We build fenced laser welding cells for sheet-metal shops and buy in the robots. We need a floor-mounted six-axis arm to carry the welding head; the controller and laser have cabinets of their own.

1. Carry 20 kg, with its centre of mass up to 100 mm ahead of the tool flange and 50 mm off the flange's axis, at a reach of 1,895 mm from the vertical axis to the flange face.
2. Tool flange to ISO 9409-1-50-4-M6.
3. At least 100°/s on the three axes nearest the floor and 200°/s on the others. Repeat a position within ±0.1 mm.
4. Turn through at least 280° about the vertical, and tilt the head at least 100° each way.
5. Our floor plates have four M16 anchors on a 335 mm square, and 12 mm dowels at (130, 170) and (−130, −170) mm from its centre, x forward.
6. Weigh no more than 270 kg, for our lifting gear.
7. Run from 220 V and 5.6 kW. The controller's two cables end in heavy-duty rectangular size 10B hoods and plug in behind the foot.
8. Hold position when power fails. If control is lost at full speed, reach and load, the three axes nearest the floor must still be halted at the ends of their travel (ISO 10218-1).
9. IP40; IP54 at the wrist, which works in fume and spatter.
10. Two shifts a day, with three years before any wiring is changed. Grease must be renewable without dismantling.
11. Fixing points along the arm for the laser fibre and gas hose.
12. 800 arms a year, at a works cost of at most 8,000 euros each without the controller.

The maker should be a machine builder with machining, gear cutting, sheet-metal work, welding and painting, and regular suppliers of castings, forgings, extrusions, mouldings, heat treatment and drives.

The designer's answer:

**What 20 kg at full stretch asks**

I start with the arm held straight out. J2 stands 170 mm ahead of J1 and 495 above the floor. The upper arm is 730 long, the forearm line lies 100 off J3, and the flange is 825 + 164 = 989 along it. Stretched, with J5 turned 7° into line, that gives 170 + 730 + √(100² + 825²) + 164 = 1,895 mm.

The head's centre of mass is then 1.83 m from J2, so it loads J2 with 20 × 9.81 × 1.83 = 359 N m. I estimate the links' own share at 630, which makes about 990 N m. A balancing spring or a parallel link would relieve the joint, but each brings bearings and a swept space of its own. A size 110E cycloidal reducer is rated at 1,078 N m, and a 2.4 kW motor feeds it 11.5 × 121 = 1,390 before losses, so J2 goes without a balancer. The margin is only 8%. Starting in 0.4 s adds about 800 N m, and the peak rating is 2,695.

J3 sees 20 × 9.81 × 1.10 = 216 N m from the head and, I estimate, 150 from the links beyond it, about 370 in all. A size 40E with a 1 kW motor gives 410.

J1 carries no weight in torque, but its bearing takes the tilt: about 1,200 N m at rest and 2,000 while J2 starts. Size 100C allows 2,450. Turning an estimated 160 kg m² up to 110°/s in 0.4 s takes 160 × 1.92 / 0.4 = 770 N m, against 980 rated.

At the wrist the head's centre is √(264² + 50²) = 269 mm from J5, which is 53 N m, or 56 with the hand's own weight. J5's strain wave unit gives 63 and J4 gives 66. J6 needs 10 N m at rest and has 51. A smaller motor would hold J6, but the same 400 W motor on J4, J5 and J6 means one type to buy and stock.

**Iron below, aluminium beyond**

The cost aim and the 270 kg limit settle the materials together. Welded links would need cutting, jigs and stress relief for every arm. Die-casting tools of this size don't pay at 800 a year. Sand castings with machined seats suit that volume, and they ask for 1.5 to 2° of draft, cores that can be held, and fairly even walls.

The base is grey iron. The turret and upper arm are ductile iron, because the turret's nose and the arm's lug take the stops' blows in bending, while the base's pocket is mostly pressed. Aluminium there would save weight that the limit doesn't demand, though a lighter upper arm would ease J2. From the elbow outward each kilogram loads J2 and J3, so the elbow housing, forearm, wrist fork and tilt housing are A356-T6.

The forearm narrows to 70 mm outside with an 8 mm wall. About 150 N m there gives 150,000 / 21,700 = 7 MPa, so stiffness and a castable wall set its size, and strength does not.

**Getting the wires past the joints**

A motor on J1's axis would block the middle and leave the trunk to wind round the outside through 310°. I use a hollow reducer instead, with the motor 120 mm to the side on a 37:123 gear pair. A fixed tube with a 44 mm bore lets 420 mm of loose wire twist in and below it. J4 does the same with 35:85 teeth and a 23 mm bore.

The gear pair sits ahead of the reducer, which divides its play. At J1, 0.18 mm at the teeth becomes 0.18 / 92.25 / 36.75 × 1,895 = 0.10 mm at the flange. That is half the permitted band when a point is approached from both sides.

Hollow units at J2 and J3 would add two more gear pairs. There I put the motors on the axes and let the harness loop outside, 460 mm at the shoulder and 420 at the elbow. A saddle or gland with a rubber insert grips it on both sides of each joint.

J5 and J6 could be driven by shafts from the elbow, but those would fill the forearm and need bevel gears. Two 1.6 kg motors at the wrist cost J3 only about 24 N m. J5's motor lies crosswise, 152.5 mm behind the joint, and drives through a toothed belt in the 42 mm thick cheek. The other cheek is 19 thick and holds a bearing round a hollow trunnion. J6's wires pass through that after a flat spiral of 260 mm.

**When the controller loses the arm**

Every motor has a spring-applied brake. For a lost controller, J1 to J3 have steel stops with polyurethane pads just beyond the working range.

J1 arrives with about 160 × 1.92² / 2 = 300 J, and I estimate a peak of 105 kN. A 30 mm pin under the turret takes it 25 mm below its root: 105,000 × 25 / 2,650 = 990 MPa. The 42CrMo4 yields a little, and I accept that because the pin is renewed after such a blow. The block it meets sits in a 6 mm deep pocket of the base, so its screws only have to keep it from tipping.

J2 brings about 410 J and 150 kN. Each curved C45 stop has a hardened 20 mm dowel, at 150,000 / 314 = 480 MPa of shear if friction carries nothing. One shape, tapped at both ends, serves both ends of travel.

J3 brings about 90 J. If its pad gives 4 mm, the peak is near 45 kN, on round dogs set into the elbow.

**Smaller pieces, assembly and service**

Brackets and plates are laser-cut steel, except the aluminium rating plate. The covers are moulded ABS, and one wrist cover fits both cheeks. Shafts, tubes and stops are turned or milled. Motors, reducers, belt, seals and connectors are bought. The reducers' pilots and output bolt circles have to be agreed with their supplier.

The turret is bolted to its reducer, set on the base and screwed from inside the bell. The J1 motor and the J2 drive follow, then the upper arm. The elbow and wrist are built on the bench. The wrist's four plugs pass through the J4 tube and meet the arm's harness under the rear cover, so the wrist comes off without rewiring. Eight plugs serve the grease of J1 to J4. The encoder cells sit behind the connector plate, and one can be changed while the other holds.

**Against the brief**

- Payload: not shown. At rest J2 is at 92% of its rated torque and J3 at 90%, on estimated link weights. These must be taken from the model, and a reducer enlarged if they overload it. Whether J2 bears that through two shifts is to be worked out for the welding cycle and tested.
- Reach: met, at 1,895 mm.
- Tool flange and floor pattern: met, with four M6 on a 50 mm circle, four 18 mm anchor holes on a 335 mm square and 12 mm dowel holes at (130, 170) and (−130, −170).
- Speed: met. The slowest main axis makes 110°/s and the slowest wrist axis 240. J2's motor comes nearest its limit, at 146 / 6 × 121 = 2,944 of 3,000 rpm.
- Repeatability: to be tested. J1's gear play is the first suspect.
- Travel: met, 310° about the vertical and 115° of tilt each way.
- Mass: met, at an estimated 230 to 240 kg.
- Supply: 220 V met; 5.6 kW to be tested. The motors' ratings add up to 7.0 kW, so they can't all run at full power together. The controller must cap their draw, and the speeds that this leaves have to be worked out.
- Connectors: met, two size 10B housings behind the foot.
- Holding without power: to be tested. Every motor has a brake; J2's must hold 990 / 121 = 8.2 N m, and its rating has to be agreed with the supplier.
- Halting after lost control: missed at J2 and J3, to be tested at J1. The stops are sized by hand, the pads are spent in one full blow, as are the pin and stops behind them, and J3's dogs press their aluminium seats to about yield. The blow also lands about 13 mm above the seat and tips the dogs. Spigots of 22 mm that go 20 mm deep instead of 10 would not surely hold: if screw and flange carried nothing, the seat's mouth would see 45,000 / (22 × 20) × (4 + 6 × 13 / 20) = 810 MPa. The dogs need a wider foot with several screws, and its size, bosses and clearance have to be worked out. J2's blow would also tilt J1's bearings with 150,000 × 0.14 = 21,000 N m if nothing else gave, and they allow 4,900 in an emergency stop. J2 needs pads with a longer stroke, to be sized before release.
- IP40 and IP54: IP40 missed at the upper arm, the rest to be tested. The upper arm's hub recesses are open, and wiring runs through them. Each needs a cover with a bushing for the harness, and a pipe that leads the grease port behind it out through the cover. The arm's four M8 holes go through its outer wall only, because carried on through the inner one they would leave openings of 6.8 mm. The machining fixture holds the arm by the same threads, and a screw shuts each until a clamp takes its place. Four M10 levelling screws come in the base's foot and must stay in, because their holes open into it. The wrist relies on foam gaskets squeezed from 2 to 1.4 mm.
- Wiring life: missed, and the weakest point. I estimate that the outer loops flex on radii of about 47 and 36 mm, where 50 is usual. The wrist spiral's tightest bend is about 19 mm, 9.6 times the diameter of its 2 mm pairs, where 10 times is usual. Both loops must be led wider, to 50 mm or more, and the spiral to 20 mm; their new lengths and clearances have to be worked out, the loops' together with the bushings in the arm's covers.
- Grease: met for J1 to J3, each filled on the motor's side and drained beyond the output; to be tested at J4, where both ports lie on the reducer's input side; missed at J5 and J6, which have no grease ports. Both need reducers with ports that can be reached from outside, to be agreed with their supplier; J5's sits inside the fork's cheek, which needs a plugged passage to it.
- Fibre and hose: met. The upper arm has two pairs of M8 and three pairs of M6, the elbow's two upper pads a pair of M6 each, and the forearm and the wrist one M6 each. With none on the elbow and forearm, fibre and hose would hang free for about 0.7 m. The forearm's thread sits in a cast boss, because a clamp band would creep down the taper.
- Cost: not costed. Sand castings, iron where mass allows it, no balancer, shared motors and shared stops and covers serve it, but suppliers' prices and the shop's hours have to be added up before release.

**What comes next**

Draw what halting, IP40, wiring life and grease call for above. The model that follows lacks it, and isn't released without it.

design.py (build123d, millimetres) builds the pieces and their assembly, and ends with product, the parts list, where each made piece names the folder of its shop programs. Its other words: bodies: what moves as one, the first standing still; joins: how the copies of a body hold; joints: a tree, each at 0 in the pose drawn; couples: gears, screws, belts and cables; order: each copy with the way it comes from, and how far; show: about six seconds of the product at work; stands: false if it is held, hung or bolted down; mounted: what a wall, door or bench holds; yearly: how many are made in a year; spec: the ratings, loads, sizes and flows of such a product; drives: what moves each axis; tools: tool points with their payload; harnesses: wires and cables with their ends, holds and runs, cut to length. Part 1 of 4:

FILE: design.py
"""Six-axis laser welding robot arm, 20 kg payload, 1,895 mm reach. The controller and the laser stand in cabinets of their own."""

import functools
import math
from collections import namedtuple

from build123d import *


# ---------------------------------------------------------------- kinds of size

# A bolted joint: its face (normal toward the heads), spots on it, thread, clamped thickness, screw length, thickness of a captive washer.
Bolts = namedtuple("Bolts", "face spots m grip length washer", defaults=[0])
# A dowel that lies half on each side of a face.
Pin = namedtuple("Pin", "face spots d length")
# A machined bore: its mouth (normal out of the metal), diameter, depth, lead-in chamfer.
Seat = namedtuple("Seat", "face d depth lead", defaults=[0.5])
# A servo motor: square frame, length, flange, pilot, screw circle and thread, shaft, key, thread in the shaft's end.
Servo = namedtuple("Servo", "frame length flange pilot pilot_h circle m shaft shaft_l key end_m")
# A cycloidal reducer, from its seat toward its output: flange, body, output; spigot behind the seat; bore.
Cycloid = namedtuple("Cycloid", "d flange body body_h out out_h spigot spigot_h bore")
# A moulded cover: rim and crown as corners (x, y, radius), height, edge radius, screw spots.
Cover = namedtuple("Cover", "rim crown height edge spots")
# A bent cable bracket: sheet, width and height of its tongue, length and width of its foot, screws, heights and width of the notches for the tie.
Bracket = namedtuple("Bracket", "t tongue height foot wide spots m notches notch")


def facing(way, x=0, y=0, z=0):
    """The plane through a point that looks along +x, -y and so on; on upright planes its y is up."""
    across, normal = {"+x": ((0, 1, 0), (1, 0, 0)), "-x": ((0, -1, 0), (-1, 0, 0)), "+y": ((-1, 0, 0), (0, 1, 0)),
                      "-y": ((1, 0, 0), (0, -1, 0)), "+z": ((1, 0, 0), (0, 0, 1)), "-z": ((1, 0, 0), (0, 0, -1))}[way]
    return Plane((x, y, z), across, normal)


def polar(r, angle, x=0, y=0):
    return x + r * math.cos(math.radians(angle)), y + r * math.sin(math.radians(angle))


def ring(d, count, start=0):
    return tuple(polar(d / 2, start + 360 * k / count) for k in range(count))


def clusters(d, count, start, step):
    """Groups of three spots on a circle."""
    return tuple(polar(d / 2, start + 360 * k / count + s * step) for k in range(count) for s in (-1, 0, 1))


def four(w, h, x=0, y=0):
    return tuple((x + a * w / 2, y + b * h / 2) for a, b in ((1, 1), (-1, 1), (-1, -1), (1, -1)))


def oblong(x0, x1, y0, y1, r):
    return (x1, y1, r), (x0, y1, r), (x0, y0, r), (x1, y0, r)


# ---------------------------------------------------------------- axes and pose

SHOULDER_X, SHOULDER_Z, UPPER_ARM, ELBOW_OFFSET, FOREARM, HAND = 170, 495, 730, 100, 825, 164
J2_POSE, J3_POSE = 32.5, -43.5
AT_BASE = Location()
AT_ARM = Pos(SHOULDER_X, 0, SHOULDER_Z) * Rot(0, -J2_POSE, 0)  # on J2, z along the arm
AT_ELBOW = AT_ARM * Pos(0, 0, UPPER_ARM) * Rot(0, -J3_POSE, 0) * Pos(0, 0, ELBOW_OFFSET)  # on J4 over J3, x along the forearm
AT_WRIST = AT_ELBOW * Pos(FOREARM, 0, 0)  # at the wrist centre

# ---------------------------------------------------------------- standards

DRAFT = 2  # castings
PLAY = 0.04  # a spigot is this much under its seat
# Screws are class 10.9, zinc flake coated, and go in with thread locker, which also seals the through holes.
# Those of the ABS covers take a locker that is safe for plastics instead, and only 0.4 N m.
# thread: pitch, clearance hole, counterbore, head, key (ISO 4762)
SCREW = {3: (0.5, 3.4, 6, 5.5, 2.5), 4: (0.7, 4.5, 8, 7, 3), 5: (0.8, 5.5, 9.5, 8.5, 4), 6: (1, 6.6, 11, 10, 5),
         8: (1.25, 9, 14, 13, 6), 10: (1.5, 11, 17, 16, 8), 12: (1.75, 13.5, 20, 18, 10)}
WASHER_T = 1.6  # hardened washers, two threads across, keep the heads of the loaded joints out of the aluminium
CORD, CORD_LEAD, CORD_SEAT = 2, 2.7, 0.8  # O-rings lie in the chamfer at a spigot's root, squeezed by a fifth
FINE_CORD, FINE_LEAD, FINE_SEAT = 1.5, 2, 0.6  # the same on short pilots
SEAL_GRIP = 0.25  # a lip seal's rubber case is this much over its seat
FACE_RING = 56  # the O-ring on a solid reducer's output
DOWEL_FLOAT = 1  # a link centres on its reducer's output; the dowel only clocks it, in a slot that is this much longer along the radius
PLUG_M, PLUG_PITCH, PLUG_L = 10, 1, 8  # grease plugs, DIN 906

# ---------------------------------------------------------------- bought drives, their sizes

BIG = Servo(130, 210, 13, 110, 6, 145, 8, 22, 55, 6, 6)  # 2.4 kW, J1 and J2
MEDIUM = Servo(80, 170, 10, 70, 4, 90, 6, 19, 35, 6, 5)  # 1 kW, J3
SMALL = Servo(60, 118, 7, 50, 4, 70, 5, 14, 30, 5, 5)  # 400 W, J4 to J6
SHAFT_THREAD, INPUT_TIP = 16, 28  # depth of the thread in a shaft's end; an input gear's length beyond it
END_WASHERS = {BIG: (6.4, 30, 3), SMALL: (5.3, 20, 2.5)}  # hardened: they span a hub's bore, clear of the shaft's end, under the end screw's whole preload
SHOULDER = 1  # a motor shaft's shoulder stands this far beyond the pilot
BIG_BODY, BIG_CAP, BIG_SOCKET = 162, 104, 16  # body length, encoder cap, height of the M23 sockets
BIG_SEAMS, BIG_SCREWS = (24, 92, 128), four(116, 64)  # between end shield, stator and brake; heads on the brake's housing
BIG_FLUTES, BIG_CAP_SCREWS, BIG_CAP_SEAT = (*four(130, 66), *four(66, 130)), four(76, 76), 20  # grooves along the stator; heads in the encoder cap's niches
SOCKETS = {BIG: ((81, -110), (81, -182)), MEDIUM: ((50, -115), (50, -145)), SMALL: ((36, -68), (36, -84))}  # mouths (x, z): power, encoder
PLUG_COLUMNS = {MEDIUM: (4, 5), SMALL: (3, 4)}  # of the two-row Mini-Fit and Micro-Fit housings: J3's plugs don't enter J4's sockets
PLUG_D, SIGNAL_PLUG_D, PLUG_LONG, PLUG_KNEE, PLUG_TAIL = 30, 27, 62, 20, 46
# The reducers have the ratios, ratings and outer diameters of the sizes named; their pilots and output bolt circles are made to order
# J1's bearings allow a tilt of 2,450 N m, and twice that in an emergency stop: full reach and load give 1,200 at rest and 2,000 on J2's ramp of 0.4 s.
RV1 = Cycloid(250, 50, 206, 58, 160, 64, 190, 7, 50)
RV2 = Cycloid(244, 18, 200, 39, 170, 46, 196, 22, 42)
RV3 = Cycloid(190, 16, 158, 24, 120, 32, 156, 22, 32)
RV4 = Cycloid(146, 50, 146, 50, 120, 55, 100, 6, 28)
# A cable tube's press seat is larger than its seal track, so the track passes the output's bore untouched; the collar is its stop.
TUBE_STEP, TUBE_TIGHT, TUBE_SEAT, TUBE_COLLAR, TUBE_COLLAR_L, TUBE_LEAD = 1, 0.04, 24, 8, 20, 5
WAVE5_D, WAVE5_FLANGE, WAVE5_BODY, WAVE5_BACK, WAVE5_OUT, WAVE5_OUT_H = 115, 9, 90, 26, 76, 14
WAVE_CUP = 63  # flexspline of size 25
WAVE6_D, WAVE6_FLANGE, WAVE6_BODY, WAVE6_H, WAVE6_OUT, WAVE6_SPIGOT = 105, 10, 85, 50, 60, 80
SEALS = {1: (50, 72, 8), 2: (40, 62, 7), 3: (30, 47, 7), 4: (28, 40, 7), 6: (60, 70, 7)}  # DIN 3760, by joint
BEARING = (75, 95, 10)  # 6815
GEAR_BEARINGS, GEAR_FLOAT = {1: (60, 78, 10), 4: (35, 47, 7)}, 0.2  # 6812 and 6807 carry the centre gears beyond their wheels; end float in the H7 seats
JOURNAL_TIGHT = 0.01  # k5
BELT_TEETH, BELT_PITCH, BELT_W, PULLEY_TEETH = 85, 5, 8, 24
BELT_SPAN = (BELT_TEETH - PULLEY_TEETH) * BELT_PITCH / 2
PULLEY_OD, PULLEY_HUB, PULLEY_RIM, PULLEY_FACE, PULLEY_Y = 37.05, 8, 1.5, 10, 92

# ---------------------------------------------------------------- base

FOOT, FOOT_T, FOOT_R = 380, 20, 24
RELIEF_L, RELIEF_W, RELIEF_H, RELIEF_R = 220, 18, 8, 40  # in the sole's edges, between the corner feet
RELIEFS = [Plane(Rot(0, 0, a) * facing("-z", FOOT / 2 - RELIEF_W, 0, RELIEF_H).location) for a in (-90, 0, 90)]
BELL_D, BELL_H, BELL_BOSS, DECK_Z = 244, 165, 186, 143
J1_FACE = 232  # underside of the turret
J1_OUT = J1_FACE - RV1.out_h
BOX_X, BOX_W, BOX_H, BOX_WALL = -228, 216, 160, 13
BOX_BEVEL = 1.5  # cast round the connector face
WINDOW_W, WINDOW_H, WINDOW_Z = 170, 104, 86
ANCHORS, ANCHOR_D, ANCHOR_SPOT = four(335, 335), 18, 32  # M16 anchors
FOOT_DOWELS, FOOT_DOWEL_D = ((130, 170), (-130, -170)), 12
JACK_BOLTS = Bolts(facing("+z", z=FOOT_T), four(340, 250), 10, 0, FOOT_T)  # for levelling screws
BASE_SEAT = Seat(facing("+z", z=J1_OUT + 3), RV1.out, 3)
BASE_WAY = Seat(facing("+z", z=J1_OUT), 62, J1_OUT - DECK_Z + 4, 1)
BASE_DECK = Seat(facing("-z", z=DECK_Z - 3), 156, 3, 0)
J1_OUT_BOLTS = Bolts(facing("-z", z=J1_OUT), clusters(125, 3, 60, 22), 12, J1_OUT - DECK_Z, 45)
J1_DOWEL = Pin(J1_OUT_BOLTS.face, ring(125, 1), 8, 20)
DRAIN_ANGLE, DRAIN_Z, DRAIN_RING = 110, 153, 9  # J1's old grease leaves through the output and the deck
DRAIN = Pin(BASE_WAY.face, ring(125, 1, DRAIN_ANGLE), 8, J1_OUT - DRAIN_Z)
STOP_X, STOP_L, STOP_W, STOP_H, STOP_R, STOP_Z, STOP_SUNK = -176, 60, 68, 71, 7, 163, 6
STOP_PAD, STOP_SHAPE, STOP_PLAY = facing("+z", STOP_X, 0, STOP_Z), oblong(-STOP_L / 2, STOP_L / 2, -STOP_W / 2, STOP_W / 2, STOP_R), 0.1  # a pocket takes the blow
STOP_BOLTS = Bolts(STOP_PAD.offset(-STOP_SUNK), four(30, 40), 12, 43, 60)
BEAM_W, BEAM_Z = 50, 126  # a rib across the box carries the stop
PANEL, PANEL_W, PANEL_H, PANEL_T = facing("-x", BOX_X, 0, WINDOW_Z), 200, 134, 4
PANEL_BOLTS = Bolts(PANEL, (*four(182, 100), (0, 60), (0, -60)), 5, PANEL_T, 12)
INLETS, INLET_CUT, INLET_DEPTH, INLET_LEVERS = (57, -9), (35, 65), 10, 57  # heavy-duty bulkhead housings, size 10B: power, encoders
INLET_SPOTS, INLET_GRID = four(32, 83), [(4.6 * (i - 2.5), 6 * (k - 3)) for k in range(7) for i in range(6)]
INLET_BOLTS = Bolts(PANEL.offset(PANEL_T), tuple((x + u, v) for x in INLETS for u, v in INLET_SPOTS), 4, 4, 8)
BOARD_W, BOARD_H, BOARD_T, BOARD_X, STANDOFF_L, STANDOFF_D = 54, 90, 1.6, -55, 10, 4.2
BOARD_SPOTS, BOARD_PLUG = four(BOARD_W - 9, BOARD_H - 9), (0, -36)
CELLS, CELL_PEGS, PEG_D = ((-9.2, -13), (9.2, -13)), ((-6, 2.75), (6, 49.23)), 2.64  # AA holders
BOARD = facing("+x", BOX_X - PANEL_T + STANDOFF_L, -BOARD_X, WINDOW_Z)
BOARD_BOLTS = Bolts(BOARD, BOARD_SPOTS, 3, BOARD_T, 6)
EARTH_WASHER = (5.3, 10, 0.6)
EARTH_BOLTS = Bolts(facing("-z", -130, -62, DECK_Z - 4), ((0, 0),), 5, 1.4, 12)
LABEL_W, LABEL_H, LABEL_T, LABEL_X, LABEL_Z = 76, 46, 0.6, -180, 116
LABEL = Plane(Pos(LABEL_X, LABEL_Z * math.tan(math.radians(DRAFT)) - BOX_W / 2 - 3, LABEL_Z) * Rot(90 - DRAFT, 0, 0))
LABEL_BOLTS = Bolts(LABEL, four(LABEL_W - 10, LABEL_H - 10), 3, LABEL_T, 6)

# ---------------------------------------------------------------- turret

DRUM_D, DRUM_LIP, DRUM_TOP = 256, 274, 286
LUGS = ((-96, 142), (42, 162))  # x, reach
LUG_HOLES, LUG_HOLE_D = [(x, side * (reach - 13)) for x, reach in LUGS for side in (1, -1)], 7  # for the fixture
UPRIGHT_Y, UPRIGHT_T, UPRIGHT_D, UPRIGHT_RIM, UPRIGHT_SUNK = 0, 60, 248, 12, 3
J1_MODULE, J1_WHEEL, J1_PINION, J1_WIDTH, J1_GEAR_Z = 1.5, 123, 37, 14, 252
J1_BEARING = 150  # direction of the J1 motor from the axis
J1_MOTOR = facing("+z", *polar(J1_MODULE * (J1_WHEEL + J1_PINION) / 2, J1_BEARING), 306)
J1_ROOF = J1_GEAR_Z + J1_WIDTH + 4
J1_WHEEL_BORE, J1_WHEEL_HUB, WHEEL_RECESS = 64, 88, 92
J1_PINION_BODY = (49, 17, 36)  # length, face width, hub
J1_CASE_SEAT = Seat(facing("-z", z=J1_FACE), RV1.spigot, J1_ROOF - J1_FACE, CORD_LEAD)
J1_GEAR_SEAT = Seat(facing("-z", z=J1_ROOF), GEAR_BEARINGS[1][1], GEAR_BEARINGS[1][2] + GEAR_FLOAT)
J1_SEAL_SEAT = Seat(J1_GEAR_SEAT.face.offset(-J1_GEAR_SEAT.depth), *SEALS[1][1:])
EXIT = facing("+z", z=J1_MOTOR.origin.Z)  # the pad on which a plate with a gland shuts the J1 tube
EXIT_PAD = ((50, 0), (48, 52, 6), (-48, 52, 6), (-50, 0), (-48, -52, 6), (48, -52, 6))
J1_TUBE_WAY = Seat(J1_GEAR_SEAT.face, 58, EXIT.origin.Z - J1_ROOF + 1, 0)
J1_PILOT = Seat(J1_MOTOR, BIG.pilot, BIG.pilot_h + 1, CORD_LEAD)
J1_CASE_HOLES = ring(233, 14, -J1_BEARING)
J1_CASE_BOLTS = Bolts(J1_CASE_SEAT.face, J1_CASE_HOLES[1:], 10, RV1.flange, 65)  # the hole under the pinion stays empty
J1_WHEEL_BOLTS = Bolts(facing("+z", z=J1_GEAR_Z).rotated((0, 0, J1_BEARING)), ring(75, 6), 5, 8, 16)
J1_MOTOR_BOLTS = Bolts(J1_MOTOR, ring(BIG.circle, 4, 45), BIG.m, BIG.flange, 25)
J1_TUBE = (RV1.bore, 44, 128)  # outside, bore, length
NOSE_X, BUMPER_D, BUMPER_H = 160, 48, 46
# J1 at full speed, reach and load brings 300 J and peaks at 105 kN: 990 MPa in the pin, which yields a little, 340 on its bore, 150 in the nose's wall
STOP_PIN_D, STOP_PIN_SUNK, STOP_PIN_TIGHT, NOSE_W = 30, 46, 0.04, 40
BUMPER_SEAT = Seat(facing("-z", NOSE_X, 0, J1_FACE), STOP_PIN_D, STOP_PIN_SUNK)
BUMPER_VENT = Pin(facing("-y", NOSE_X, -NOSE_W, J1_FACE + STOP_PIN_SUNK - 4), ((0, 0),), 3, NOSE_W - 12)  # lets the air out as the pin is pressed in
BUMPER_WASHER = (8.4, 35, 2)
BUMPER_BOLTS = Bolts(BUMPER_SEAT.face.offset(BUMPER_H), ((0, 0),), 8, BUMPER_WASHER[2], 16)
J2_FACE = facing("-y", SHOULDER_X, UPRIGHT_Y, SHOULDER_Z)
J2_MOTOR = facing("+y", SHOULDER_X, UPRIGHT_Y + UPRIGHT_T + 3, SHOULDER_Z)
J2_CASE_SEAT = Seat(J2_FACE, RV2.spigot, 30, CORD_LEAD)
J2_SEAL_SEAT = Seat(J2_FACE.offset(-J2_CASE_SEAT.depth), *SEALS[2][1:])
J2_SHAFT_WAY = Seat(J2_SEAL_SEAT.face, 54, 26, 0)
J2_PILOT = Seat(J2_MOTOR, BIG.pilot, BIG.pilot_h + 1, CORD_LEAD)
J2_CASE_BOLTS = Bolts(J2_FACE, ring(222, 16), 10, RV2.flange, 35)
J2_MOTOR_BOLTS = Bolts(J2_MOTOR, J1_MOTOR_BOLTS.spots, BIG.m, BIG.flange, 25)
LUG_R, LUG_W, LUG_ROOT = 141, 42, 90  # the arm's lug, which meets the J2 buffers
# Each J2 buffer is a pad on the end of a curved steel stop. 410 J peak at 150 kN: 420 MPa of shear in the dowel, 260 on its bore, 50 kN in the first screw
J2_STOP_RADII, J2_STOP_H, J2_STOP_ANGLES = (125, 161), 40, (-90, 195)  # the rear one stands on a web behind the arm
J2_STOP_R, J2_STOP_LEAD, J2_WEB_T = sum(J2_STOP_RADII) / 2, 37, 54  # the lug's middle is so many degrees from the stop's when they meet
BUFFER_W, BUFFER_T = 32, 18
J2_STOPS = [Plane(J2_FACE.location * Rot(0, 0, a)) for a in J2_STOP_ANGLES]
J2_STOP_ENDS = [Plane(Rot(0, 0, side * J2_STOP_LEAD) * facing(way, LUG_R - 1, -side * (LUG_W / 2 + BUFFER_T), J2_STOP_H / 2).location) for side, way in ((1, "+y"), (-1, "-y"))]
J2_STOP_BOLTS = Bolts(Plane.XY, (polar(J2_STOP_R, 11), polar(J2_STOP_R, -11)), 12, 27, 45)
J2_STOP_DOWEL = Pin(Plane.XY, ((J2_STOP_R, 0),), 20, 50)
J2_STOP_HOLE = J2_STOP_DOWEL.length / 2 + 0.2  # two blind holes shut the dowel in
BUFFER_BOLTS = [Bolts(end, ((0, 0),), 6, 4, 12) for end in J2_STOP_ENDS]
ZERO_BOSS, ZERO_BOSS_T = facing("-y", SHOULDER_X, UPRIGHT_Y, SHOULDER_Z + LUG_R), 20

# ---------------------------------------------------------------- upper arm

# z along the arm, half width, outer y, inner y
ARM_ROWS = ((0, 104, -150, -24), (60, 97, -164, -46), (150, 77, -184, -84), (250, 66, -199, -111), (350, 62, -207, -128),
            (480, 60, -207, -135), (610, 60, -191, -128), (680, 64, -180, -120), (UPPER_ARM, 69, -173, -108))
ARM_ROOM_ROWS = ((40, 56, -146, -82), (100, 70, -160, -82), (160, 65, -174, -98), (250, 56, -188, -121), (350, 52, -198, -137),
                 (480, 50, -198, -144), (610, 48, -182, -137), (662, 40, -173, -136))
ARM_EDGE = 11
HUB2_Y, HUB2_D, HUB2_RECESS, HUB2_FLOOR = UPRIGHT_Y - RV2.out_h, 202, 166, -76
ELBOW_FACE_Y = -94
HUB3_Y, HUB3_D, HUB3_RECESS, HUB3_FLOOR = ELBOW_FACE_Y - RV3.out_h, 180, 114, -146
HUB_PILOT, NOTCH_Z, NOTCH_W, HUB_RIB_Z = 4, 672, 52, 705
HUB2_SEAT = Seat(facing("+y", y=HUB2_Y + HUB_PILOT), RV2.out, HUB_PILOT)
HUB3_SEAT = Seat(facing("+y", 0, HUB3_Y + HUB_PILOT, UPPER_ARM), RV3.out, HUB_PILOT)
J2_OUT_BOLTS = Bolts(facing("-y", y=HUB2_Y), clusters(125, 3, 30, 20), 12, 28, 45)
J3_OUT_BOLTS = Bolts(facing("-y", 0, HUB3_Y, UPPER_ARM), clusters(84, 2, 0, 32), 12, 18, 35)
J2_DOWEL, J3_DOWEL = Pin(J2_OUT_BOLTS.face, ring(125, 1, 90), 8, 20), Pin(J3_OUT_BOLTS.face, ring(84, 1, 90), 8, 20)
ARM_PADS, ARM_PAD_SPOTS = (facing("-y", 0, -191, 148), facing("-y", 0, -197, 612)), ((-25, 0), (25, 0))  # for accessories
ARM_PAD_BOLTS = [Bolts(pad, ARM_PAD_SPOTS, 8, 0, 16) for pad in ARM_PADS]  # the machining fixture uses these threads too; screws shut them afterwards
ARM_SIDE_BOLTS = Bolts(facing("+x", 105, -118), ((-10, 9), (10, -9)), 6, 0, 10)
ARM_EARTH_BOLTS = EARTH_BOLTS._replace(face=facing("-y", 14, HUB2_FLOOR, 6))
DRESS_BOLTS = (Bolts(facing("-y", 0, -173, 116), ((-42, 0), (42, 0)), 6, 0, 8),  # for the clamps of a hose pack
               Bolts(facing("-y", 0, -178, 660), ((-42, 0), (42, 0)), 6, 0, 8))
ELBOW_BUFFER_D, ELBOW_BUFFER_H, ELBOW_BUFFER_R, ELBOW_CORE_D, ELBOW_CORE_SUNK = 36, 22, 118, 24, 6
ELBOW_BUFFER_ANGLES, ELBOW_BUFFER_WALL = (-90, -54), 14  # the second stands on an ear behind the arm
ELBOW_BUFFER_BOLTS = Bolts(HUB3_SEAT.face.offset(-ELBOW_CORE_SUNK), tuple(polar(ELBOW_BUFFER_R, a) for a in ELBOW_BUFFER_ANGLES), 10, 17, 30)
ELBOW_BUFFER_SEATS = [Seat(Plane(HUB3_SEAT.face.location * Pos(x, y)), ELBOW_CORE_D, ELBOW_CORE_SUNK) for x, y in ELBOW_BUFFER_BOLTS.spots]

# ---------------------------------------------------------------- elbow

# x, half width, top, half width of the top, upper and lower end of the side, bottom, half width of the bottom, edge radius
ELBOW_ROWS = ((-100, 86, 142, 50, 80, -88, -112, 60, 12), (-40, 86, 142, 50, 80, -120, -160, 62, 12), (20, 86, 142, 50, 80, -135, -176, 62, 12),
              (75, 85, 131, 45, 72, -105, -156, 56, 18), (140, 79, 112, 35, 52, -52, -102, 40, 36), (203, 73, 93, 24, 30, -31, -74, 30, 46))
ELBOW_WALL, BARREL_R, ELBOW_NOSE, TOWER_Y = 10, 103, ELBOW_ROWS[-1][0], 116
TOWER = ((0, -ELBOW_OFFSET, BARREL_R), (50, 30, 26), (-32, -6, 26))  # circles (x, z, radius)
REAR_SLANT = 28
REAR = Plane(Pos(8, 0, 142) * Rot(0, REAR_SLANT, 0) * facing("-x").location)
TOP_PADS = ((44, 68, 146, 47), (110, 132, 128, 30))  # x from, x to, top, half width
TOP_PAD_BOLTS = [Bolts(facing("+z", (x0 + x1) / 2, 0, top - 1.5), ((0, 18), (0, -18)), 6, 0, 8) for x0, x1, top, _ in TOP_PADS]  # for the clamps of a hose pack
SIDE_PAD, SIDE_PAD_Y = oblong(60, 132, -30, 22, 8), 94  # ahead of the side cover
SIDE_RIB, SIDE_RIB_Y = ((30, 44, 8), (140, 44, 8), (30, 120, 8)), 83  # runs out of the slope over that pad
PLUG_BOSS, PLUG_BOSS_Y = ((178, -8, 17), (178, 14, 15)), -79  # under the J4 grease plug
CHEEK, CHEEK_Y = (150, 102, 2), -88  # the round flat ahead of the gland: diameter at its root, x, z
J3_FACE = facing("-y", 0, ELBOW_FACE_Y, -ELBOW_OFFSET)
J3_MOTOR = facing("+y", 0, -40, -ELBOW_OFFSET)
J3_CASE_SEAT = Seat(J3_FACE, RV3.spigot, 34, CORD_LEAD)
J3_SEAL_SEAT = Seat(J3_FACE.offset(-J3_CASE_SEAT.depth), *SEALS[3][1:])
J3_SHAFT_WAY = Seat(J3_SEAL_SEAT.face, 43, 24, 0)
J3_MOTOR_SPOT = Seat(J3_MOTOR.offset(3), 116, 3, 0)
J3_PILOT = Seat(J3_MOTOR, MEDIUM.pilot, MEDIUM.pilot_h + 0.5, FINE_LEAD)
J3_CASE_BOLTS = Bolts(J3_FACE, ring(175, 16), 8, RV3.flange, 30)
J3_MOTOR_BOLTS = Bolts(J3_MOTOR, ring(MEDIUM.circle, 4, 45), MEDIUM.m, MEDIUM.flange, 20)
DOG_D, DOG_H, DOG_SPIGOT, DOG_SUNK, DOG_ANGLES = 32, 20, 22, 10, (3.5, 105)  # one for each J3 buffer
DOG_SEATS = [Seat(Plane(J3_FACE.location * Rot(0, 0, a) * Pos(ELBOW_BUFFER_R, 0)), DOG_SPIGOT, DOG_SUNK + 0.5) for a in DOG_ANGLES]
DOG_BOLTS = Bolts(J3_FACE, tuple(polar(ELBOW_BUFFER_R, a) for a in DOG_ANGLES), 10, DOG_H - 10, 40)
J4_MODULE, J4_WHEEL, J4_PINION, J4_WIDTH, J4_GEAR_X = 1, 85, 35, 10, 178
J4_MOTOR = facing("-x", 145, 0, J4_MODULE * (J4_WHEEL + J4_PINION) / 2)
J4_MOTOR_SPOT = oblong(-37, 37, -37, 37, 21)
J4_WHEEL_BORE, J4_WHEEL_HUB = 38, 58
J4_PINION_BODY = (29, 12, 25)
J4_CASE_SEAT = Seat(facing("+x", ELBOW_NOSE), RV4.spigot, 41, CORD_LEAD)
J4_GEAR_SEAT = Seat(J4_CASE_SEAT.face.offset(-J4_CASE_SEAT.depth), GEAR_BEARINGS[4][1], GEAR_BEARINGS[4][2] + GEAR_FLOAT)
J4_SEAL_SUNK = 1  # the lip seal lies this far below the floor of the bearing's seat, clear of the turning inner ring
J4_SEAL_SEAT = Seat(J4_GEAR_SEAT.face.offset(-J4_GEAR_SEAT.depth), SEALS[4][1], SEALS[4][2] + J4_SEAL_SUNK)
J4_TUBE_WAY = Seat(J4_GEAR_SEAT.face, 34, 22, 0)
J4_PILOT = Seat(J4_MOTOR, SMALL.pilot, SMALL.pilot_h + 0.5, FINE_LEAD)
J4_CASE_BOLTS = Bolts(J4_CASE_SEAT.face, ring(133, 8, 22.5), 6, RV4.flange - 6, 55)
J4_WHEEL_BOLTS = Bolts(Plane((J4_GEAR_X, 0, 0), (0, 0, 1), (-1, 0, 0)), ring(48, 6), 4, J4_WIDTH, 16)
J4_MOTOR_BOLTS = Bolts(J4_MOTOR, ring(SMALL.circle, 4, 45), SMALL.m, SMALL.flange, 16)
J4_OUT = ELBOW_NOSE + RV4.out_h
J4_TUBE = (RV4.bore, 23, 115)
GLAND, GLAND_PLATE_D, GLAND_PLATE_T, GLAND_M, GLAND_H = facing("-y", 45, ELBOW_FACE_Y, 37), 90, 4, 40, 42
GLAND_BOLTS = Bolts(GLAND, ring(76, 4), 4, GLAND_PLATE_T, 12)
ARM_BUNDLE = 34  # the sleeved harness from the turret to the elbow
# Slit rubber inserts grip the wires in each gland and clamp: the arm's bundle, and the whole trunk at J1. They are drawn as squeezed
INSERT_BORE, TRUNK_BORE, INSERT_L, INSERT_GRIP = 13.5, 18.3, 20, 0.4
GLAND_COLLAR, GLAND_WAY, GLAND_MOUTH, EXIT_CAP_H = 8, 28, 32, 24  # the cap at the elbow closes on the sleeve; the one at J1 is short

# ---------------------------------------------------------------- forearm and wrist

NECK_X, NECK_D, NECK_T, NECK_SPIGOT = -250, 100, 20, 68  # the joint of forearm and wrist, from the wrist centre
FOREARM_D, FOREARM_ROOT, FOREARM_TIP, FOREARM_WALL = 138, 95, 70, 8
FOREARM_SEAT = Seat(facing("-x", J4_OUT - 3), RV4.out, 3)
FOREARM_BOSS = Seat(facing("+z", 420, 0, 52), 22, 0)  # for a clamp of the hose pack
FOREARM_BOSS_BOLTS = Bolts(FOREARM_BOSS.face, ((0, 0),), 6, 0, 8)
NECK_SEAT = Seat(facing("+x", FOREARM + NECK_X), NECK_SPIGOT, 4)
NECK_ROOM = Seat(NECK_SEAT.face, 64, 12, 0)  # for the cable bracket
J4_OUT_BOLTS = Bolts(facing("+x", J4_OUT), ring(108, 6, 30), 6, 28, 40, WASHER_T)
NECK_BOLTS = Bolts(facing("-x", NECK_X), ring(87, 8, 22.5), 6, NECK_T - 2, 30, WASHER_T)
NECK_PLAY = 0.1  # of the milled spigot
NECK_BACK = 74  # the neck flange is faced down to this diameter
NICHE, NICHE_R = oblong(0, 36, -8, 8, 3.2), 47.5  # for the heads of the J4 output screws
NICHES = [Plane(Rot(a, 0, 0) * Pos(J4_OUT + J4_OUT_BOLTS.grip, 0, NICHE_R)) for a in range(0, 360, 60)]
NECK_DOWEL, DOWEL_D, DOWEL_L = ((0, -42),), 5, 12
J4_DOWEL = Pin(J4_OUT_BOLTS.face, ring(108, 1), DOWEL_D, DOWEL_L)
CHEEK_R, CHEEK_RIM, FORK_GAP, FORK_X, NEAR_Y, FAR_Y = 70, 12, 55, -97, -74, 97
# x, from y, to y, half height, edge radius
WRIST_ROWS = ((-240, -44, 44, 44, 40), (-222, -58, 62, 47, 32), (-200, -64, 80, 50, 22), (-170, -66, 88, 57, 10), (-90, -66, 88, 61, 8))
BELT_POCKET_Y, CABLE_POCKET_Y = 81, -68
WRIST_BOSS = Seat(facing("+z", -182, 6, 62), 30, 0)
WRIST_BOSS_BOLTS = Bolts(WRIST_BOSS.face, ((0, 0),), 6, 0, 8)
J5_FACE = facing("+y", y=65)
J5_FLANGE_ROOM = Seat(facing("+y", y=BELT_POCKET_Y), 2 * (CHEEK_R - CHEEK_RIM), BELT_POCKET_Y - J5_FACE.origin.Y, 0)
J5_CASE_SEAT = Seat(J5_FACE, WAVE5_BODY, 12)
BEARING_SEAT = Seat(facing("-y", y=CABLE_POCKET_Y), BEARING[1], 15)  # H7, right through: the reducer locates J5 and this bearing floats
J5_CASE_BOLTS = Bolts(J5_FACE, ring(102, 12), 4, WAVE5_FLANGE, 16)
J5_PLATE, J5_PLATE_T, J5_SLOT = facing("+y", -BELT_SPAN, BELT_POCKET_Y), 5, 10  # 8 inward to slip the belt on, 2 outward to tension it
J5_PLATE_BOLTS = Bolts(J5_PLATE, four(20, 86, -3), 5, J5_PLATE_T, 14)
J5_MOTOR_BOLTS = Bolts(facing("-y", -BELT_SPAN, BELT_POCKET_Y), J4_MOTOR_BOLTS.spots, SMALL.m, SMALL.flange, 12)
TILT_W, TILT_H, TILT_BACK, TILT_FRONT = 106, 112, -57, 76
TILT_ROOM_W, TILT_ROOM_H = 76, 88
TILT_SEAT = Seat(facing("+y", y=TILT_W / 2), WAVE5_OUT, 2)
TRUNNION_SEAT = Seat(facing("-y", y=-TILT_W / 2), 54, 18)
TILT_SPOT = Seat(facing("-y", y=TILT_ROOM_W / 2 - 1), 53, 3, 0)
J5_OUT_BOLTS = Bolts(facing("-y", y=J5_FACE.origin.Y - WAVE5_OUT_H), ring(40, 8), 6, 11, 20, WASHER_T)
J5_DOWEL = Pin(J5_OUT_BOLTS.face, ring(62, 1), DOWEL_D, DOWEL_L)
TRUNNION_H, TRUNNION_COLLAR, TRUNNION_BORE = 18, 80, 46
SPACER_ROOM = 0.2  # the trunnion seats on the tilt housing; the spacer only keeps the pressed ring from walking
SPACER = (BEARING[0] + 0.1, TRUNNION_COLLAR + 1, -CABLE_POCKET_Y - TILT_W / 2 - BEARING[2] - SPACER_ROOM)  # between the inner ring and the tilt housing
TRUNNION_PLAY = 0.3  # of its spigot: the bearing centres it before its screws are tightened
TRUNNION_BOLTS = Bolts(Plane(TRUNNION_SEAT.face.location * Rot(0, 0, 60)), ring(64, 6, 30), 4, TRUNNION_H - 5, 20)
ADAPTER, ADAPTER_T = facing("+x", TILT_FRONT), 12
ADAPTER_BOLTS = Bolts(ADAPTER, four(88, 94), 6, ADAPTER_T - 6, 16)
ADAPTER_DOWELS = ((46, 33), (-46, -33))  # the adapter has a round hole for the first and a slot for the second
ADAPTER_SLOT = Pin(facing("-z", z=ADAPTER_T), [(x, -y) for x, y in ADAPTER_DOWELS[1:]], DOWEL_D, 2 * ADAPTER_T)
ADAPTER_SEAT, ADAPTER_PILOT = Seat(facing("+z", z=ADAPTER_T), WAVE6_SPIGOT, 4.5, FINE_LEAD), Seat(facing("-z"), SMALL.pilot, ADAPTER_T, FINE_LEAD)
J6_MOTOR_BOLTS = Bolts(facing("-x", TILT_FRONT), J4_MOTOR_BOLTS.spots, SMALL.m, SMALL.flange, 14)
J6_CASE_BOLTS = Bolts(ADAPTER.offset(ADAPTER_T), ring(95, 8, 22.5), 5, WAVE6_FLANGE, 20)
J6_OUT = J6_CASE_BOLTS.face.offset(WAVE6_H)
CAP_D, CAP_H, CAP_PILOT = 88, 24, 5
CAP_BOLTS = Bolts(J6_OUT, ring(79, 4, 45), 3, CAP_H - 4, 25)
# ISO 9409-1-50-4-M6; the tool centres in the recess
FLANGE_D, FLANGE_RECESS, FLANGE_H, FLANGE_SPIGOT = 63, 31.5, HAND - J6_OUT.origin.X, 24
TOOL_BOLTS, TOOL_DOWEL, TOOL_DOWEL_D = Bolts(facing("+z", z=FLANGE_H), ring(50, 4, 45), 6, 0, 10), ((0, 25),), 6
FLANGE_BOLTS = Bolts(J6_OUT, ring(44, 8, 22.5), 5, FLANGE_H - 6, 30)  # between the tool's holes and inside their circle, so the tool's pin enters its own hole only
FLANGE_DOWEL, FLANGE_DOWEL_D, FLANGE_DOWEL_L = ring(46, 1, 90), 8, 20  # carries the J6 torque
FLANGE_SLOT = Pin(Plane.XY, FLANGE_DOWEL, FLANGE_DOWEL_D, FLANGE_DOWEL_L)

# ---------------------------------------------------------------- covers and cable brackets

COVER_WALL, COVER_SEAT, COVER_NICHE = 3, 4, 9
GASKET_T, COLLAR_D, COLLAR_H = 2, 7.5, 1.4  # the wrist covers stand on collars, so that the foam is squeezed by 30%
OVAL = ((0, 0, CHEEK_R), (-BELT_SPAN, 0, CHEEK_R))
OVAL_H, OVAL_EDGE = 20, 11
OVAL_SPOTS = (*four(BELT_SPAN, 2 * CHEEK_R - CHEEK_RIM), *ring(BELT_SPAN + 2 * CHEEK_R - CHEEK_RIM, 2))
NEAR_COVER_BOLTS = Bolts(facing("-y", -BELT_SPAN / 2, NEAR_Y), OVAL_SPOTS, 4, COVER_SEAT + COLLAR_H, 12)
FAR_COVER_BOLTS = Bolts(facing("+y", -BELT_SPAN / 2, FAR_Y), OVAL_SPOTS, 4, COVER_SEAT + COLLAR_H, 12)
REAR_COVER = Cover(((47, -5, 12), (-47, -5, 12), (-83, -73, 12), (-83, -170, 12), (-56, -200, 12), (56, -200, 12), (83, -170, 12), (83, -73, 12)),
                   ((34, -24, 12), (-34, -24, 12), (-66, -82, 12), (-66, -158, 12), (-46, -180, 12), (46, -180, 12), (66, -158, 12), (66, -82, 12)),
                   36, 5, ((40, -13), (-40, -13), (-75, -165), (75, -165)))
SIDE_COVER = Cover(((-70, 140, 14), (-84, 20, 14), (-74, -62, 14), (-6, -99, 14), (70, -70, 14), (97, 8, 14), (48, 108, 14), (-36, 148, 14)),
                   ((-44, 104, 12), (-56, 20, 12), (-52, -46, 12), (-6, -72, 12), (52, -54, 12), (70, 6, 12), (34, 82, 12), (-22, 112, 12)),
                   84, 5, ((-59, 136), (-66, -57), (64, -63), (43, 101)))
REAR_COVER_BOLTS = Bolts(REAR, REAR_COVER.spots, 4, COVER_SEAT, 12)
SIDE_COVER_BOLTS = Bolts(facing("+y", 0, TOWER_Y, -ELBOW_OFFSET), SIDE_COVER.spots, 4, COVER_SEAT, 12)
BRACKET = Bracket(4, 16, 45, 31, 24, ((26, 7), (26, -7)), 4, (26, 38), 6)
NOTCH_DEPTH = 2
BRACKETS = {  # the tongue rises at the origin, the foot runs along x
    "motors": Plane((22, J3_MOTOR.origin.Y + 2, -10), (0, 0, -1), (0, 1, 0)),
    "elbow": Plane((J4_MOTOR.origin.X - 3, 7, 0), (0, 1, 0), (-1, 0, 0)),
    "wrist": Plane((NECK_X - 3, 0, 2), (0, 0, -1), (-1, 0, 0))}
BRACKET_BOLTS = {name: Bolts(face, BRACKET.spots, BRACKET.m, BRACKET.t, 12) for name, face in BRACKETS.items()}
# On both sides of J1, J2 and J3 the harness is held by a gland or by a saddle on a ramp
SADDLE_W, SADDLE_T, SADDLE_L, SADDLE_SPOTS, INSERT_AHEAD = 25, 2, 60, ring(48, 2, 90), 5  # the insert stands out toward the side that moves
RAMP_T, RAMP_ANGLE, RAMP_FOOT, RAMP_W, RAMP_SADDLE, RAMP_SPOTS = 4, 35, 18, 38, 30, ((-12, 13), (-12, -13))
RAMP = Plane(Pos(0, 0, 2 * RAMP_T) * Rot(0, -RAMP_ANGLE, 0) * Pos(RAMP_SADDLE, 0, -RAMP_T))  # under the saddle
RAMPS = {  # the bend begins at the origin, the ramp rises along x
    "box": facing("-z", -110, 0, DECK_Z - 4),
    "shoulder": Plane((0, HUB2_FLOOR, 67), (0, 0, -1), (0, -1, 0)),
    "arm": Plane((0, HUB3_FLOOR, NOTCH_Z + 16), (0, 0, 1), (0, -1, 0))}
RAMP_BOLTS = {name: Bolts(face, RAMP_SPOTS, 4, RAMP_T, 12) for name, face in RAMPS.items()}
EXIT_T, EXIT_TONGUE, EXIT_TONGUE_H = 4, (-92, -58), 98  # the exit plate's tongue carries the J2 loop's saddle
EXIT_BEND = ARM_BUNDLE / 2 - EXIT_T
EXIT_PLATE = ((35, 82, 5), (-8, 82, 5), (-8, 48, 4), (-35, 48, 5), (-35, -48, 5), (-12, EXIT_TONGUE[0], 5), (EXIT_BEND, EXIT_TONGUE[0]), (EXIT_BEND, EXIT_TONGUE[1]),
              (EXIT_BEND - 5, EXIT_TONGUE[1], 2), (EXIT_BEND - 5, -50, 2), (35, -50, 5))
EXIT_BOLTS = Bolts(EXIT, four(52, 78), 5, EXIT_T, 12)
EXIT_SADDLE = Plane(facing("-x", ARM_BUNDLE / 2, sum(EXIT_TONGUE) / 2, EXIT_TONGUE_H - 32).location * Rot(0, 0, -10))
SADDLE_BOLTS = {name: Bolts(Plane(face.location * seat.location), SADDLE_SPOTS, 4, SADDLE_T, 8)
                for name, face, seat in (*((name, face, RAMP) for name, face in RAMPS.items()), ("turret", EXIT, EXIT_SADDLE))}
CLIP_D, CLIP_W, CLIP_T, CLIP_REACH = 9, 12, 2, 13  # a rubber-lined clip for the J2 motor's leads
CLIP_BOLTS = Bolts(EXIT.offset(EXIT_T), ((26, 74),), 4, CLIP_T, 8)
BAR_T, BAR_W, BAR_END, BAR_TONGUE, BAR_TIP = 2, 12, 4.5, 27, 7
# J6's leads cross J5 in a spiral under the cover, tied to a bar across the cable pocket and to a hook over the trunnion's bore
HOOK, HOOK_TIE, HOOK_W = ((6, 3, 2), (28, 3, 3), (28, 33, 6), (-21, 33, 3), (-21, 24, 3), (21, 24, 2), (21, 13, 2), (6, 13, 2)), (13, 8), 10
HOOK_BOLTS = Bolts(TRUNNION_BOLTS.face.offset(TRUNNION_H), ((16.5, 28.5), (-16.5, 28.5)), 3, BAR_T, 6)
TIE_BAR_BOLTS = Bolts(facing("-y", -BELT_SPAN, CABLE_POCKET_Y).rotated((0, -90, 0)), ring(100, 2), 3, BAR_T, 8)
TIE_BAR_TIE = Rot(0, 0, 45) * Pos(0, 20)  # slanted, so that a bow takes up what the spiral pays out
PLUG_BAR_BOLTS, PLUG_BAR_TIES = Bolts(Plane(REAR.location * Pos(0, -124)), ring(146, 2), 3, BAR_T, 8), (Pos(-40, 15), Pos(40, 15))  # the wrist's harness parts here
# Zero holes, reamed: at the maker's zero a pin passes through the turret's boss into the arm's lug, and a gauge with two pins
# enters the two parallel holes across each other joint (at J6 the cap's hole and the tool's dowel hole)
MARK_D, MARK_DEPTH, J3_MARK = 4, 6, Rot(0, 360 / 32, 0)  # J3's lie between two screws of the case
ZERO_MARKS = {"base": [facing("-y", 0, -124, 152)], "turret": [facing("-y", 0, -DRUM_LIP / 2, J1_FACE + 6)],
              "arm": [facing("+y", 0, -17, LUG_R), Plane(Pos(0, 0, UPPER_ARM) * J3_MARK * facing("-x", -HUB3_D / 2, HUB3_Y - 1).location)],
              "elbow": [Plane(Pos(0, 0, -ELBOW_OFFSET) * J3_MARK * facing("-x", -100, -86).location), facing("-y", ELBOW_NOSE - 6, -74)],
              "forearm": [facing("-y", J4_OUT + 6, -FOREARM_D / 2)],
              "fork": [facing("+z", 0, 62, CHEEK_R)], "tilt": [facing("+z", 0, 46, 54)], "cap": [facing("+z", 0, 38, CAP_H)]}
# Grease ports: mouth, depth of the passage. J1 to J3 are filled on the motor's side and drained beyond the output, so new grease passes through the reducer.
BASE_PORTS = ((Plane(Rot(0, 0, DRAIN_ANGLE) * facing("+x", BELL_D / 2, 0, DRAIN_Z).location), 64),)
TURRET_PORTS = ((facing("-y", -20, -DRUM_D / 2 + 3, 260), 36), (facing("+y", SHOULDER_X + 88, UPRIGHT_Y + UPRIGHT_T - UPRIGHT_SUNK - 1, SHOULDER_Z), 27))
ARM_PORTS = ((facing("-y", y=HUB2_FLOOR), HUB2_Y - HUB2_FLOOR + 1), (facing("-y", 0, HUB3_FLOOR, UPPER_ARM + 11), HUB3_Y - HUB3_FLOOR + 1))  # clear of the saddles
ELBOW_PORTS = ((facing("+x", ELBOW_NOSE - 1, 0, 80), 18), (facing("-y", PLUG_BOSS[0][0], PLUG_BOSS_Y + 1, PLUG_BOSS[0][1]), 34), (facing("-z", 0, -66, -ELBOW_OFFSET - BARREL_R + 4), 26))


# ================================================================ features

def outline(corners):
    """A face from corners (x, y) or (x, y, radius), anticlockwise."""
    points, edges, ends = [Vector(c[0], c[1]) for c in corners], [], []
    for k, (p, c) in enumerate(zip(points, corners)):
        a, b = (points[k - 1] - p).normalized(), (points[(k + 1) % len(points)] - p).normalized()
        r, half = c[2] if len(c) > 2 else 0, math.radians(a.get_angle(b)) / 2
        ends.append((p + a * (r / math.tan(half)), p + (a + b).normalized() * (r / math.sin(half) - r), p + b * (r / math.tan(half))) if r else (p,))
    for k, end in enumerate(ends):
        if len(end) > 1:
            edges.append(Edge.make_three_point_arc(*end))
        edges.append(Edge.make_line(end[-1], ends[(k + 1) % len(ends)][0]))
    return Face(Wire(edges))


def hull(circles):
    """A face round circles (x, y, radius), anticlockwise."""
    leave = [math.degrees(math.atan2(b[1] - a[1], b[0] - a[0]) - math.acos((a[2] - b[2]) / math.dist(a[:2], b[:2])))
             for a, b in zip(circles, (*circles[1:], circles[0]))]
    edges = []
    for k, (x, y, r) in enumerate(circles):
        start, sweep, after = leave[k - 1], (leave[k] - leave[k - 1]) % 360, circles[(k + 1) % len(circles)]
        edges.append(Edge.make_three_point_arc(*(polar(r, start + sweep * f, x, y) for f in (0, 0.5, 1))))
        edges.append(Edge.make_line(polar(r, leave[k], x, y), polar(after[2], leave[k], *after[:2])))
    return Face(Wire(edges))


def disc(d, x=0, y=0):
    return Face(Wire.make_circle(d / 2, Plane((x, y, 0), (1, 0, 0), (0, 0, 1))))


def inset(corners, by, least=2):
    """The corners of a convex outline, moved inward."""
    points, moved = [Vector(c[0], c[1]) for c in corners], []
    for k, (p, c) in enumerate(zip(points, corners)):
        a, b = (points[k - 1] - p).normalized(), (points[(k + 1) % len(points)] - p).normalized()
        q = p + (a + b).normalized() * (by / math.sin(math.radians(a.get_angle(b)) / 2))
        moved.append((q.X, q.Y, c[2] and max(c[2] - by, least)))
    return moved


def lean(length, angle=DRAFT):
    return length * math.tan(math.radians(angle))


def prism(plane, face, height, draft=0, edge=0):
    """The face raised from the plane (sunk, if the height is negative), with draft and a rounded far edge."""
    if draft:
        solid = Solid.extrude_taper(face, (0, 0, abs(height) + 1), draft).split(Plane.XY.offset(abs(height)), Keep.BOTTOM)
    else:
        solid = Solid.extrude(face, (0, 0, abs(height)))
    if edge:
        solid = solid.fillet(edge, solid.faces().sort_by(Axis.Z)[-1].edges())
    return plane.location * (solid if height > 0 else solid.mirror(Plane.XY))


def extruded(plane, face, height, draft=0, edge=0, mode=Mode.ADD):
    add(prism(plane, face, height, draft, edge), mode=mode)


def blended(builder, radius):
    """Rounds the inside corner that the last feature made, except on a sole at z = 0."""
    fillet([e for e in builder.edges(Select.NEW) if abs(e.center().Z) > 0.01], radius)

def revolved(profile, plane=Plane.XY, mode=Mode.ADD):
    """Corners (radius, height) turned about the plane's normal."""
    revolve(plane.location * Plane.XZ.location * outline(profile), Axis(plane.origin, plane.z_dir), mode=mode)


def even(rows, count):
    """Rows at even steps, on curves that pass through the given ones and never overshoot them."""
    steps = [math.hypot(b[0] - a[0], b[1] - a[1]) for a, b in zip(rows, rows[1:])]
    rates = [[(v - u) / h for u, v in zip(a, b)] for a, b, h in zip(rows, rows[1:], steps)]
    slopes = [rates[0], *([2 * p * q / (p + q) if p * q > 0 else 0 for p, q in zip(a, b)] for a, b in zip(rates, rates[1:])), rates[-1]]
    for i in range(count):
        s, k = i * sum(steps) / (count - 1), 0
        while k < len(steps) - 1 and s > steps[k]:
            s, k = s - steps[k], k + 1
        t, h = s / steps[k], steps[k]
        yield [(1 + 2 * t) * (1 - t) ** 2 * a + t * (1 - t) ** 2 * h * p + t * t * (3 - 2 * t) * b + t * t * (t - 1) * h * q
               for a, b, p, q in zip(rows[k], rows[k + 1], slopes[k], slopes[k + 1])]


def rounds(face, spots, profile):
    """Round bodies of one profile (radius, height) at spots of a face."""
    one = Solid.revolve(Plane.XZ.location * outline(profile), 360, Axis.Z)
    return [face.location * Pos(x, y) * one for x, y in spots]


def sunk(face, spots, profile):
    add(rounds(face, spots, profile), mode=Mode.SUBTRACT)


def drilled(face, spots, d, depth, above=0):
    sunk(face, spots, ((0, above), (0, -depth), (d / 2, -depth), (d / 2, above)))


def bored(*seats):
    for face, d, depth, lead in seats:
        mouth = ((d / 2, -lead), (d / 2 + lead, 0)) if lead else ((d / 2, 0),)
        sunk(face, [(0, 0)], ((0, 0), (0, -depth), (d / 2, -depth), *mouth))


def thread_depths(bolts):
    """How deep a joint's holes are tapped, and drilled."""
    pitch = SCREW[bolts.m][0]
    tap = math.ceil(bolts.length - bolts.grip - bolts.washer + 1.5 * pitch)
    return tap, tap + math.ceil(2 * pitch)


def tap_drill(m):
    return round(m - SCREW[m][0] + 0.01, 1)


def tapped(*joints, face=None):
    """The blind threads of bolted joints; face stands for the joint's own in a piece with another origin."""
    holes = []
    for b in joints:
        (tap, deep), r = thread_depths(b), tap_drill(b.m) / 2
        holes += rounds(face or b.face, b.spots, ((0, 0), (0, -deep - 0.6 * r), (r, -deep), (r, -tap), (b.m / 2, -tap), (b.m / 2, 0)))
    add(holes, mode=Mode.SUBTRACT)


def cleared(b, counterbore=0, face=None):
    """A joint's clearance holes, and counterbores that rise so far from the heads' seat."""
    r, head = SCREW[b.m][1] / 2, SCREW[b.m][2] / 2
    top = ((r, b.grip), (head, b.grip), (head, b.grip + counterbore)) if counterbore else ((r, b.grip),)
    sunk(face or b.face, b.spots, ((0, b.grip + counterbore), (0, -4), (r, -4), *top))


def ported(ports):
    """Grease ports: the thread for the plug, and the passage."""
    r = (PLUG_M - PLUG_PITCH) / 2
    add([rounds(face, [(0, 0)], ((0, 8), (0, -depth - 0.6 * r), (r, -depth), (r, -PLUG_L - 2), (PLUG_M / 2, -PLUG_L - 2), (PLUG_M / 2, 8)))[0]
         for face, depth in ports], mode=Mode.SUBTRACT)


def marked(piece):
    r = MARK_D / 2
    add([rounds(face, [(0, 0)], ((0, 3), (0, -MARK_DEPTH - 0.6 * r), (r, -MARK_DEPTH), (r, 3)))[0] for face in ZERO_MARKS[piece]], mode=Mode.SUBTRACT)


def dowel_slot(pin):
    """A dowel's slot: its mouth (x along the radius), outline and depth."""
    (x, y), r = pin.spots[0], (pin.d + PLAY) / 2
    mouth = Plane(pin.face.location * Pos(x, y) * Rot(0, 0, math.degrees(math.atan2(y, x))))
    return mouth, hull(((DOWEL_FLOAT / 2, 0, r), (-DOWEL_FLOAT / 2, 0, r))), pin.length / 2 + 1


def doweled(*pins):
    """The slots for dowels in the link that lies on a reducer's output."""
    for pin in pins:
        extruded(*dowel_slot(pin), mode=CUT)


def spots_in(place, b, frame=AT_BASE):
    """A joint's spots as a piece at that place sees them."""
    points = [(place.inverse() * frame * b.face.location * Pos(x, y)).position for x, y in b.spots]
    return tuple((p.X, p.Y) for p in points)


def gear(module, teeth):
    """An involute spur gear of 20 degrees with a tooth on +x and a backlash of 0.06 module."""
    pitch = module * teeth / 2
    base = pitch * math.cos(math.radians(20))
    involute = lambda r: math.tan(math.acos(min(base / r, 1))) - math.acos(min(base / r, 1))
    half = lambda r: math.degrees((math.pi / 2 - 0.06) * module / 2 / pitch + involute(pitch) - involute(r))
    radii, edges = (pitch - 1.25 * module, pitch, pitch + module), []
    for k in range(teeth):
        up, down = ([polar(r, 360 * k / teeth + side * half(r)) for r in radii] for side in (-1, 1))
        edges += [Edge.make_three_point_arc(*up), Edge.make_line(up[2], down[2]), Edge.make_three_point_arc(*down[::-1]),
                  Edge.make_line(down[0], polar(radii[0], 360 * (k + 1) / teeth - half(radii[0])))]
    return Face(Wire(edges))


CUT, MIDDLE, SIDE = Mode.SUBTRACT, [(0, 0)], facing("-y")


# ================================================================ castings: the skin, the room inside, the machined piece

@functools.cache
def base_skin():
    with BuildPart() as skin:
        extruded(Plane.XY, outline(oblong(-FOOT / 2, FOOT / 2, -FOOT / 2, FOOT / 2, FOOT_R)), FOOT_T, DRAFT, 4)
        revolved(((0, 5), (FOOT / 2 - 5, 5), (FOOT / 2 - 5, FOOT_T - 1), (BELL_D / 2 + 16, 54, 95), (BELL_D / 2, BELL_H, 6),
                  (BELL_BOSS / 2, BELL_H, 3), (BELL_BOSS / 2 - 1, BASE_SEAT.face.origin.Z), (0, BASE_SEAT.face.origin.Z)))
        extruded(Plane.XY, outline(oblong(BOX_X - 30, -20, -BOX_W / 2 - 3, BOX_W / 2 + 3, 16)), BOX_H, DRAFT, 8)  # connector box
        blended(skin, 8)
        extruded(Plane.XY.offset(BOX_H - 5), outline(oblong(STOP_X - STOP_L / 2 - 3, STOP_X + STOP_L / 2 + 3, -STOP_W / 2 - 3, STOP_W / 2 + 3, 6)), STOP_Z - BOX_H + 5, 5)
        blended(skin, 2)
        split(bisect_by=PANEL, keep=Keep.BOTTOM)
        chamfer(skin.faces().sort_by(Axis.X)[0].edges().sort_by(Axis.Z)[1:], BOX_BEVEL)
    return skin.part


@functools.cache
def base_room():
    with BuildPart() as room:
        revolved(((0, -10), (160, -10), (160, 14, 5), (BELL_D / 2 + 2, 44, 60), (BELL_D / 2 - 12, DECK_Z - 3, 12), (0, DECK_Z - 3)))
        extruded(Plane.XY.offset(-10), outline(oblong(BOX_X + BOX_WALL + 8, -30, BOX_WALL - BOX_W / 2 - 2, BOX_W / 2 - BOX_WALL + 2, 18)), DECK_Z + 6, 1, 8)
        for x, y in JACK_BOLTS.spots:  # the sole is relieved under the levelling screws
            extruded(Plane.XY.offset(-10), hull(((0, 0, 20), (x, y, 12))), 17)
        extruded(facing("-z", STOP_X, 0, DECK_Z), outline(oblong(-BEAM_W / 2 - 2, BEAM_W / 2 + 2, -BOX_W, BOX_W, 12)), DECK_Z - BEAM_Z, 8, 4, mode=CUT)
        extruded(PANEL.offset(10), outline(oblong(-WINDOW_W / 2, WINDOW_W / 2, -WINDOW_H / 2, WINDOW_H / 2 - 2, 8)), -35)
    return room.part


def make_base():
    with BuildPart() as base:
        add(base_skin())
        add(base_room(), mode=CUT)
        bored(BASE_SEAT, BASE_WAY, BASE_DECK)
        cleared(J1_OUT_BOLTS)
        doweled(J1_DOWEL)
        extruded(STOP_PAD, outline(inset(STOP_SHAPE, -STOP_PLAY)), -STOP_SUNK, mode=CUT)
        tapped(STOP_BOLTS, PANEL_BOLTS, EARTH_BOLTS, LABEL_BOLTS, RAMP_BOLTS["box"])
        drilled(*DRAIN)
        ported(BASE_PORTS)
        add([prism(roof, outline(oblong(0, 3 * RELIEF_R, -RELIEF_L / 2, RELIEF_L / 2, RELIEF_R)), RELIEF_H) for roof in RELIEFS], mode=CUT)
        top = Plane.XY.offset(FOOT_T)
        drilled(top, ANCHORS, ANCHOR_D, FOOT_T)
        drilled(top, ANCHORS, ANCHOR_SPOT, 2)
        drilled(top, JACK_BOLTS.spots, JACK_BOLTS.m, FOOT_T)
        drilled(top, FOOT_DOWELS, FOOT_DOWEL_D, FOOT_T)
        marked("base")
    return base.part


@functools.cache
def turret_skin():
    x, y, pad = J1_MOTOR.origin
    back, low = UPRIGHT_Y + UPRIGHT_T, J1_FACE - 10
    upright = ((SHOULDER_X, SHOULDER_Z, UPRIGHT_D / 2), (58, low + 20, 20), (NOSE_X, low + 20, 20))
    with BuildPart() as skin:
        extruded(SIDE, hull(upright), -back, DRAFT, 6)
        extruded(SIDE.offset(-back), hull([(u, v, r - UPRIGHT_RIM) for u, v, r in upright]), UPRIGHT_SUNK, 30, mode=CUT)  # leaves a rim round the motor's side
        revolved(((0, low), (DRUM_LIP / 2, low), (DRUM_LIP / 2, J1_FACE + 15, 6), (DRUM_D / 2, J1_FACE + 19, 4), (DRUM_D / 2 - 2, DRUM_TOP - 7, 12), (0, DRUM_TOP + 3)))
        web = ((85, -42, 30), (140, -20, 28), (140, 0, 28), (140, 20, 28), (85, 30, 30))  # under the rear J2 stop
        extruded(SIDE, hull([(*polar(r, J2_STOP_ANGLES[1] + a, SHOULDER_X, SHOULDER_Z), edge) for r, a, edge in web]), -J2_WEB_T, DRAFT, 4)
        extruded(ZERO_BOSS, hull(((0, 0, 10), (0, -26, 16))), -ZERO_BOSS_T, DRAFT, 2)
        extruded(SIDE.offset(-back + 4), outline(oblong(SHOULDER_X - 69, SHOULDER_X + 69, SHOULDER_Z - 69, SHOULDER_Z + 69, 16)), -7, 5)  # J2 motor pad
        blended(skin, 2)
        for at, reach in ((58, 108), (108, 70)):  # gussets
            loft([facing("-y", y=back - 4).location * outline(oblong(at - 9, at + 9, low + 20, 410, 5)),
                  facing("-y", y=reach).location * outline(oblong(at - 7, at + 7, low + 22, DRUM_TOP - 12, 5))], ruled=True)
        for reach in (NOSE_W, 8 - back):  # nose for the J1 stop pin
            extruded(SIDE, hull(((NOSE_X + 13, low + 16, 22), (NOSE_X + 11, low + 48, 22), (110, low + 30, 24))), reach, DRAFT, 6)
        extruded(Plane.XY.offset(low), hull(((x, y, 46), (x - 4, 0, 46))), pad - low - 8)  # pinion case
        for reach in (-y - 69, 10):  # J1 motor pad
            extruded(SIDE, outline(oblong(x - 72, x + 72, pad - 26, pad + 20, 8)), reach, 1.5, 3)
        extruded(SIDE, outline(oblong(x - 14, x + 70, pad - 43, pad - 18, 5)), -y - 66, 1.5, 3)
        extruded(J1_MOTOR, outline(oblong(-80, 80, -80, 80, 0)), 30, mode=CUT)
        extruded(EXIT, outline(EXIT_PAD), J1_ROOF - EXIT.origin.Z)
        for at, reach in LUGS:
            for side in (1, -1):
                extruded(SIDE.offset(side * 70), outline(oblong(at - 13, at + 13, J1_FACE + 1, J1_FACE + 21, 6)), side * (reach - 70), 1.5, 2)
        split(bisect_by=Plane.XY.offset(J1_FACE), keep=Keep.TOP)
    return skin.part
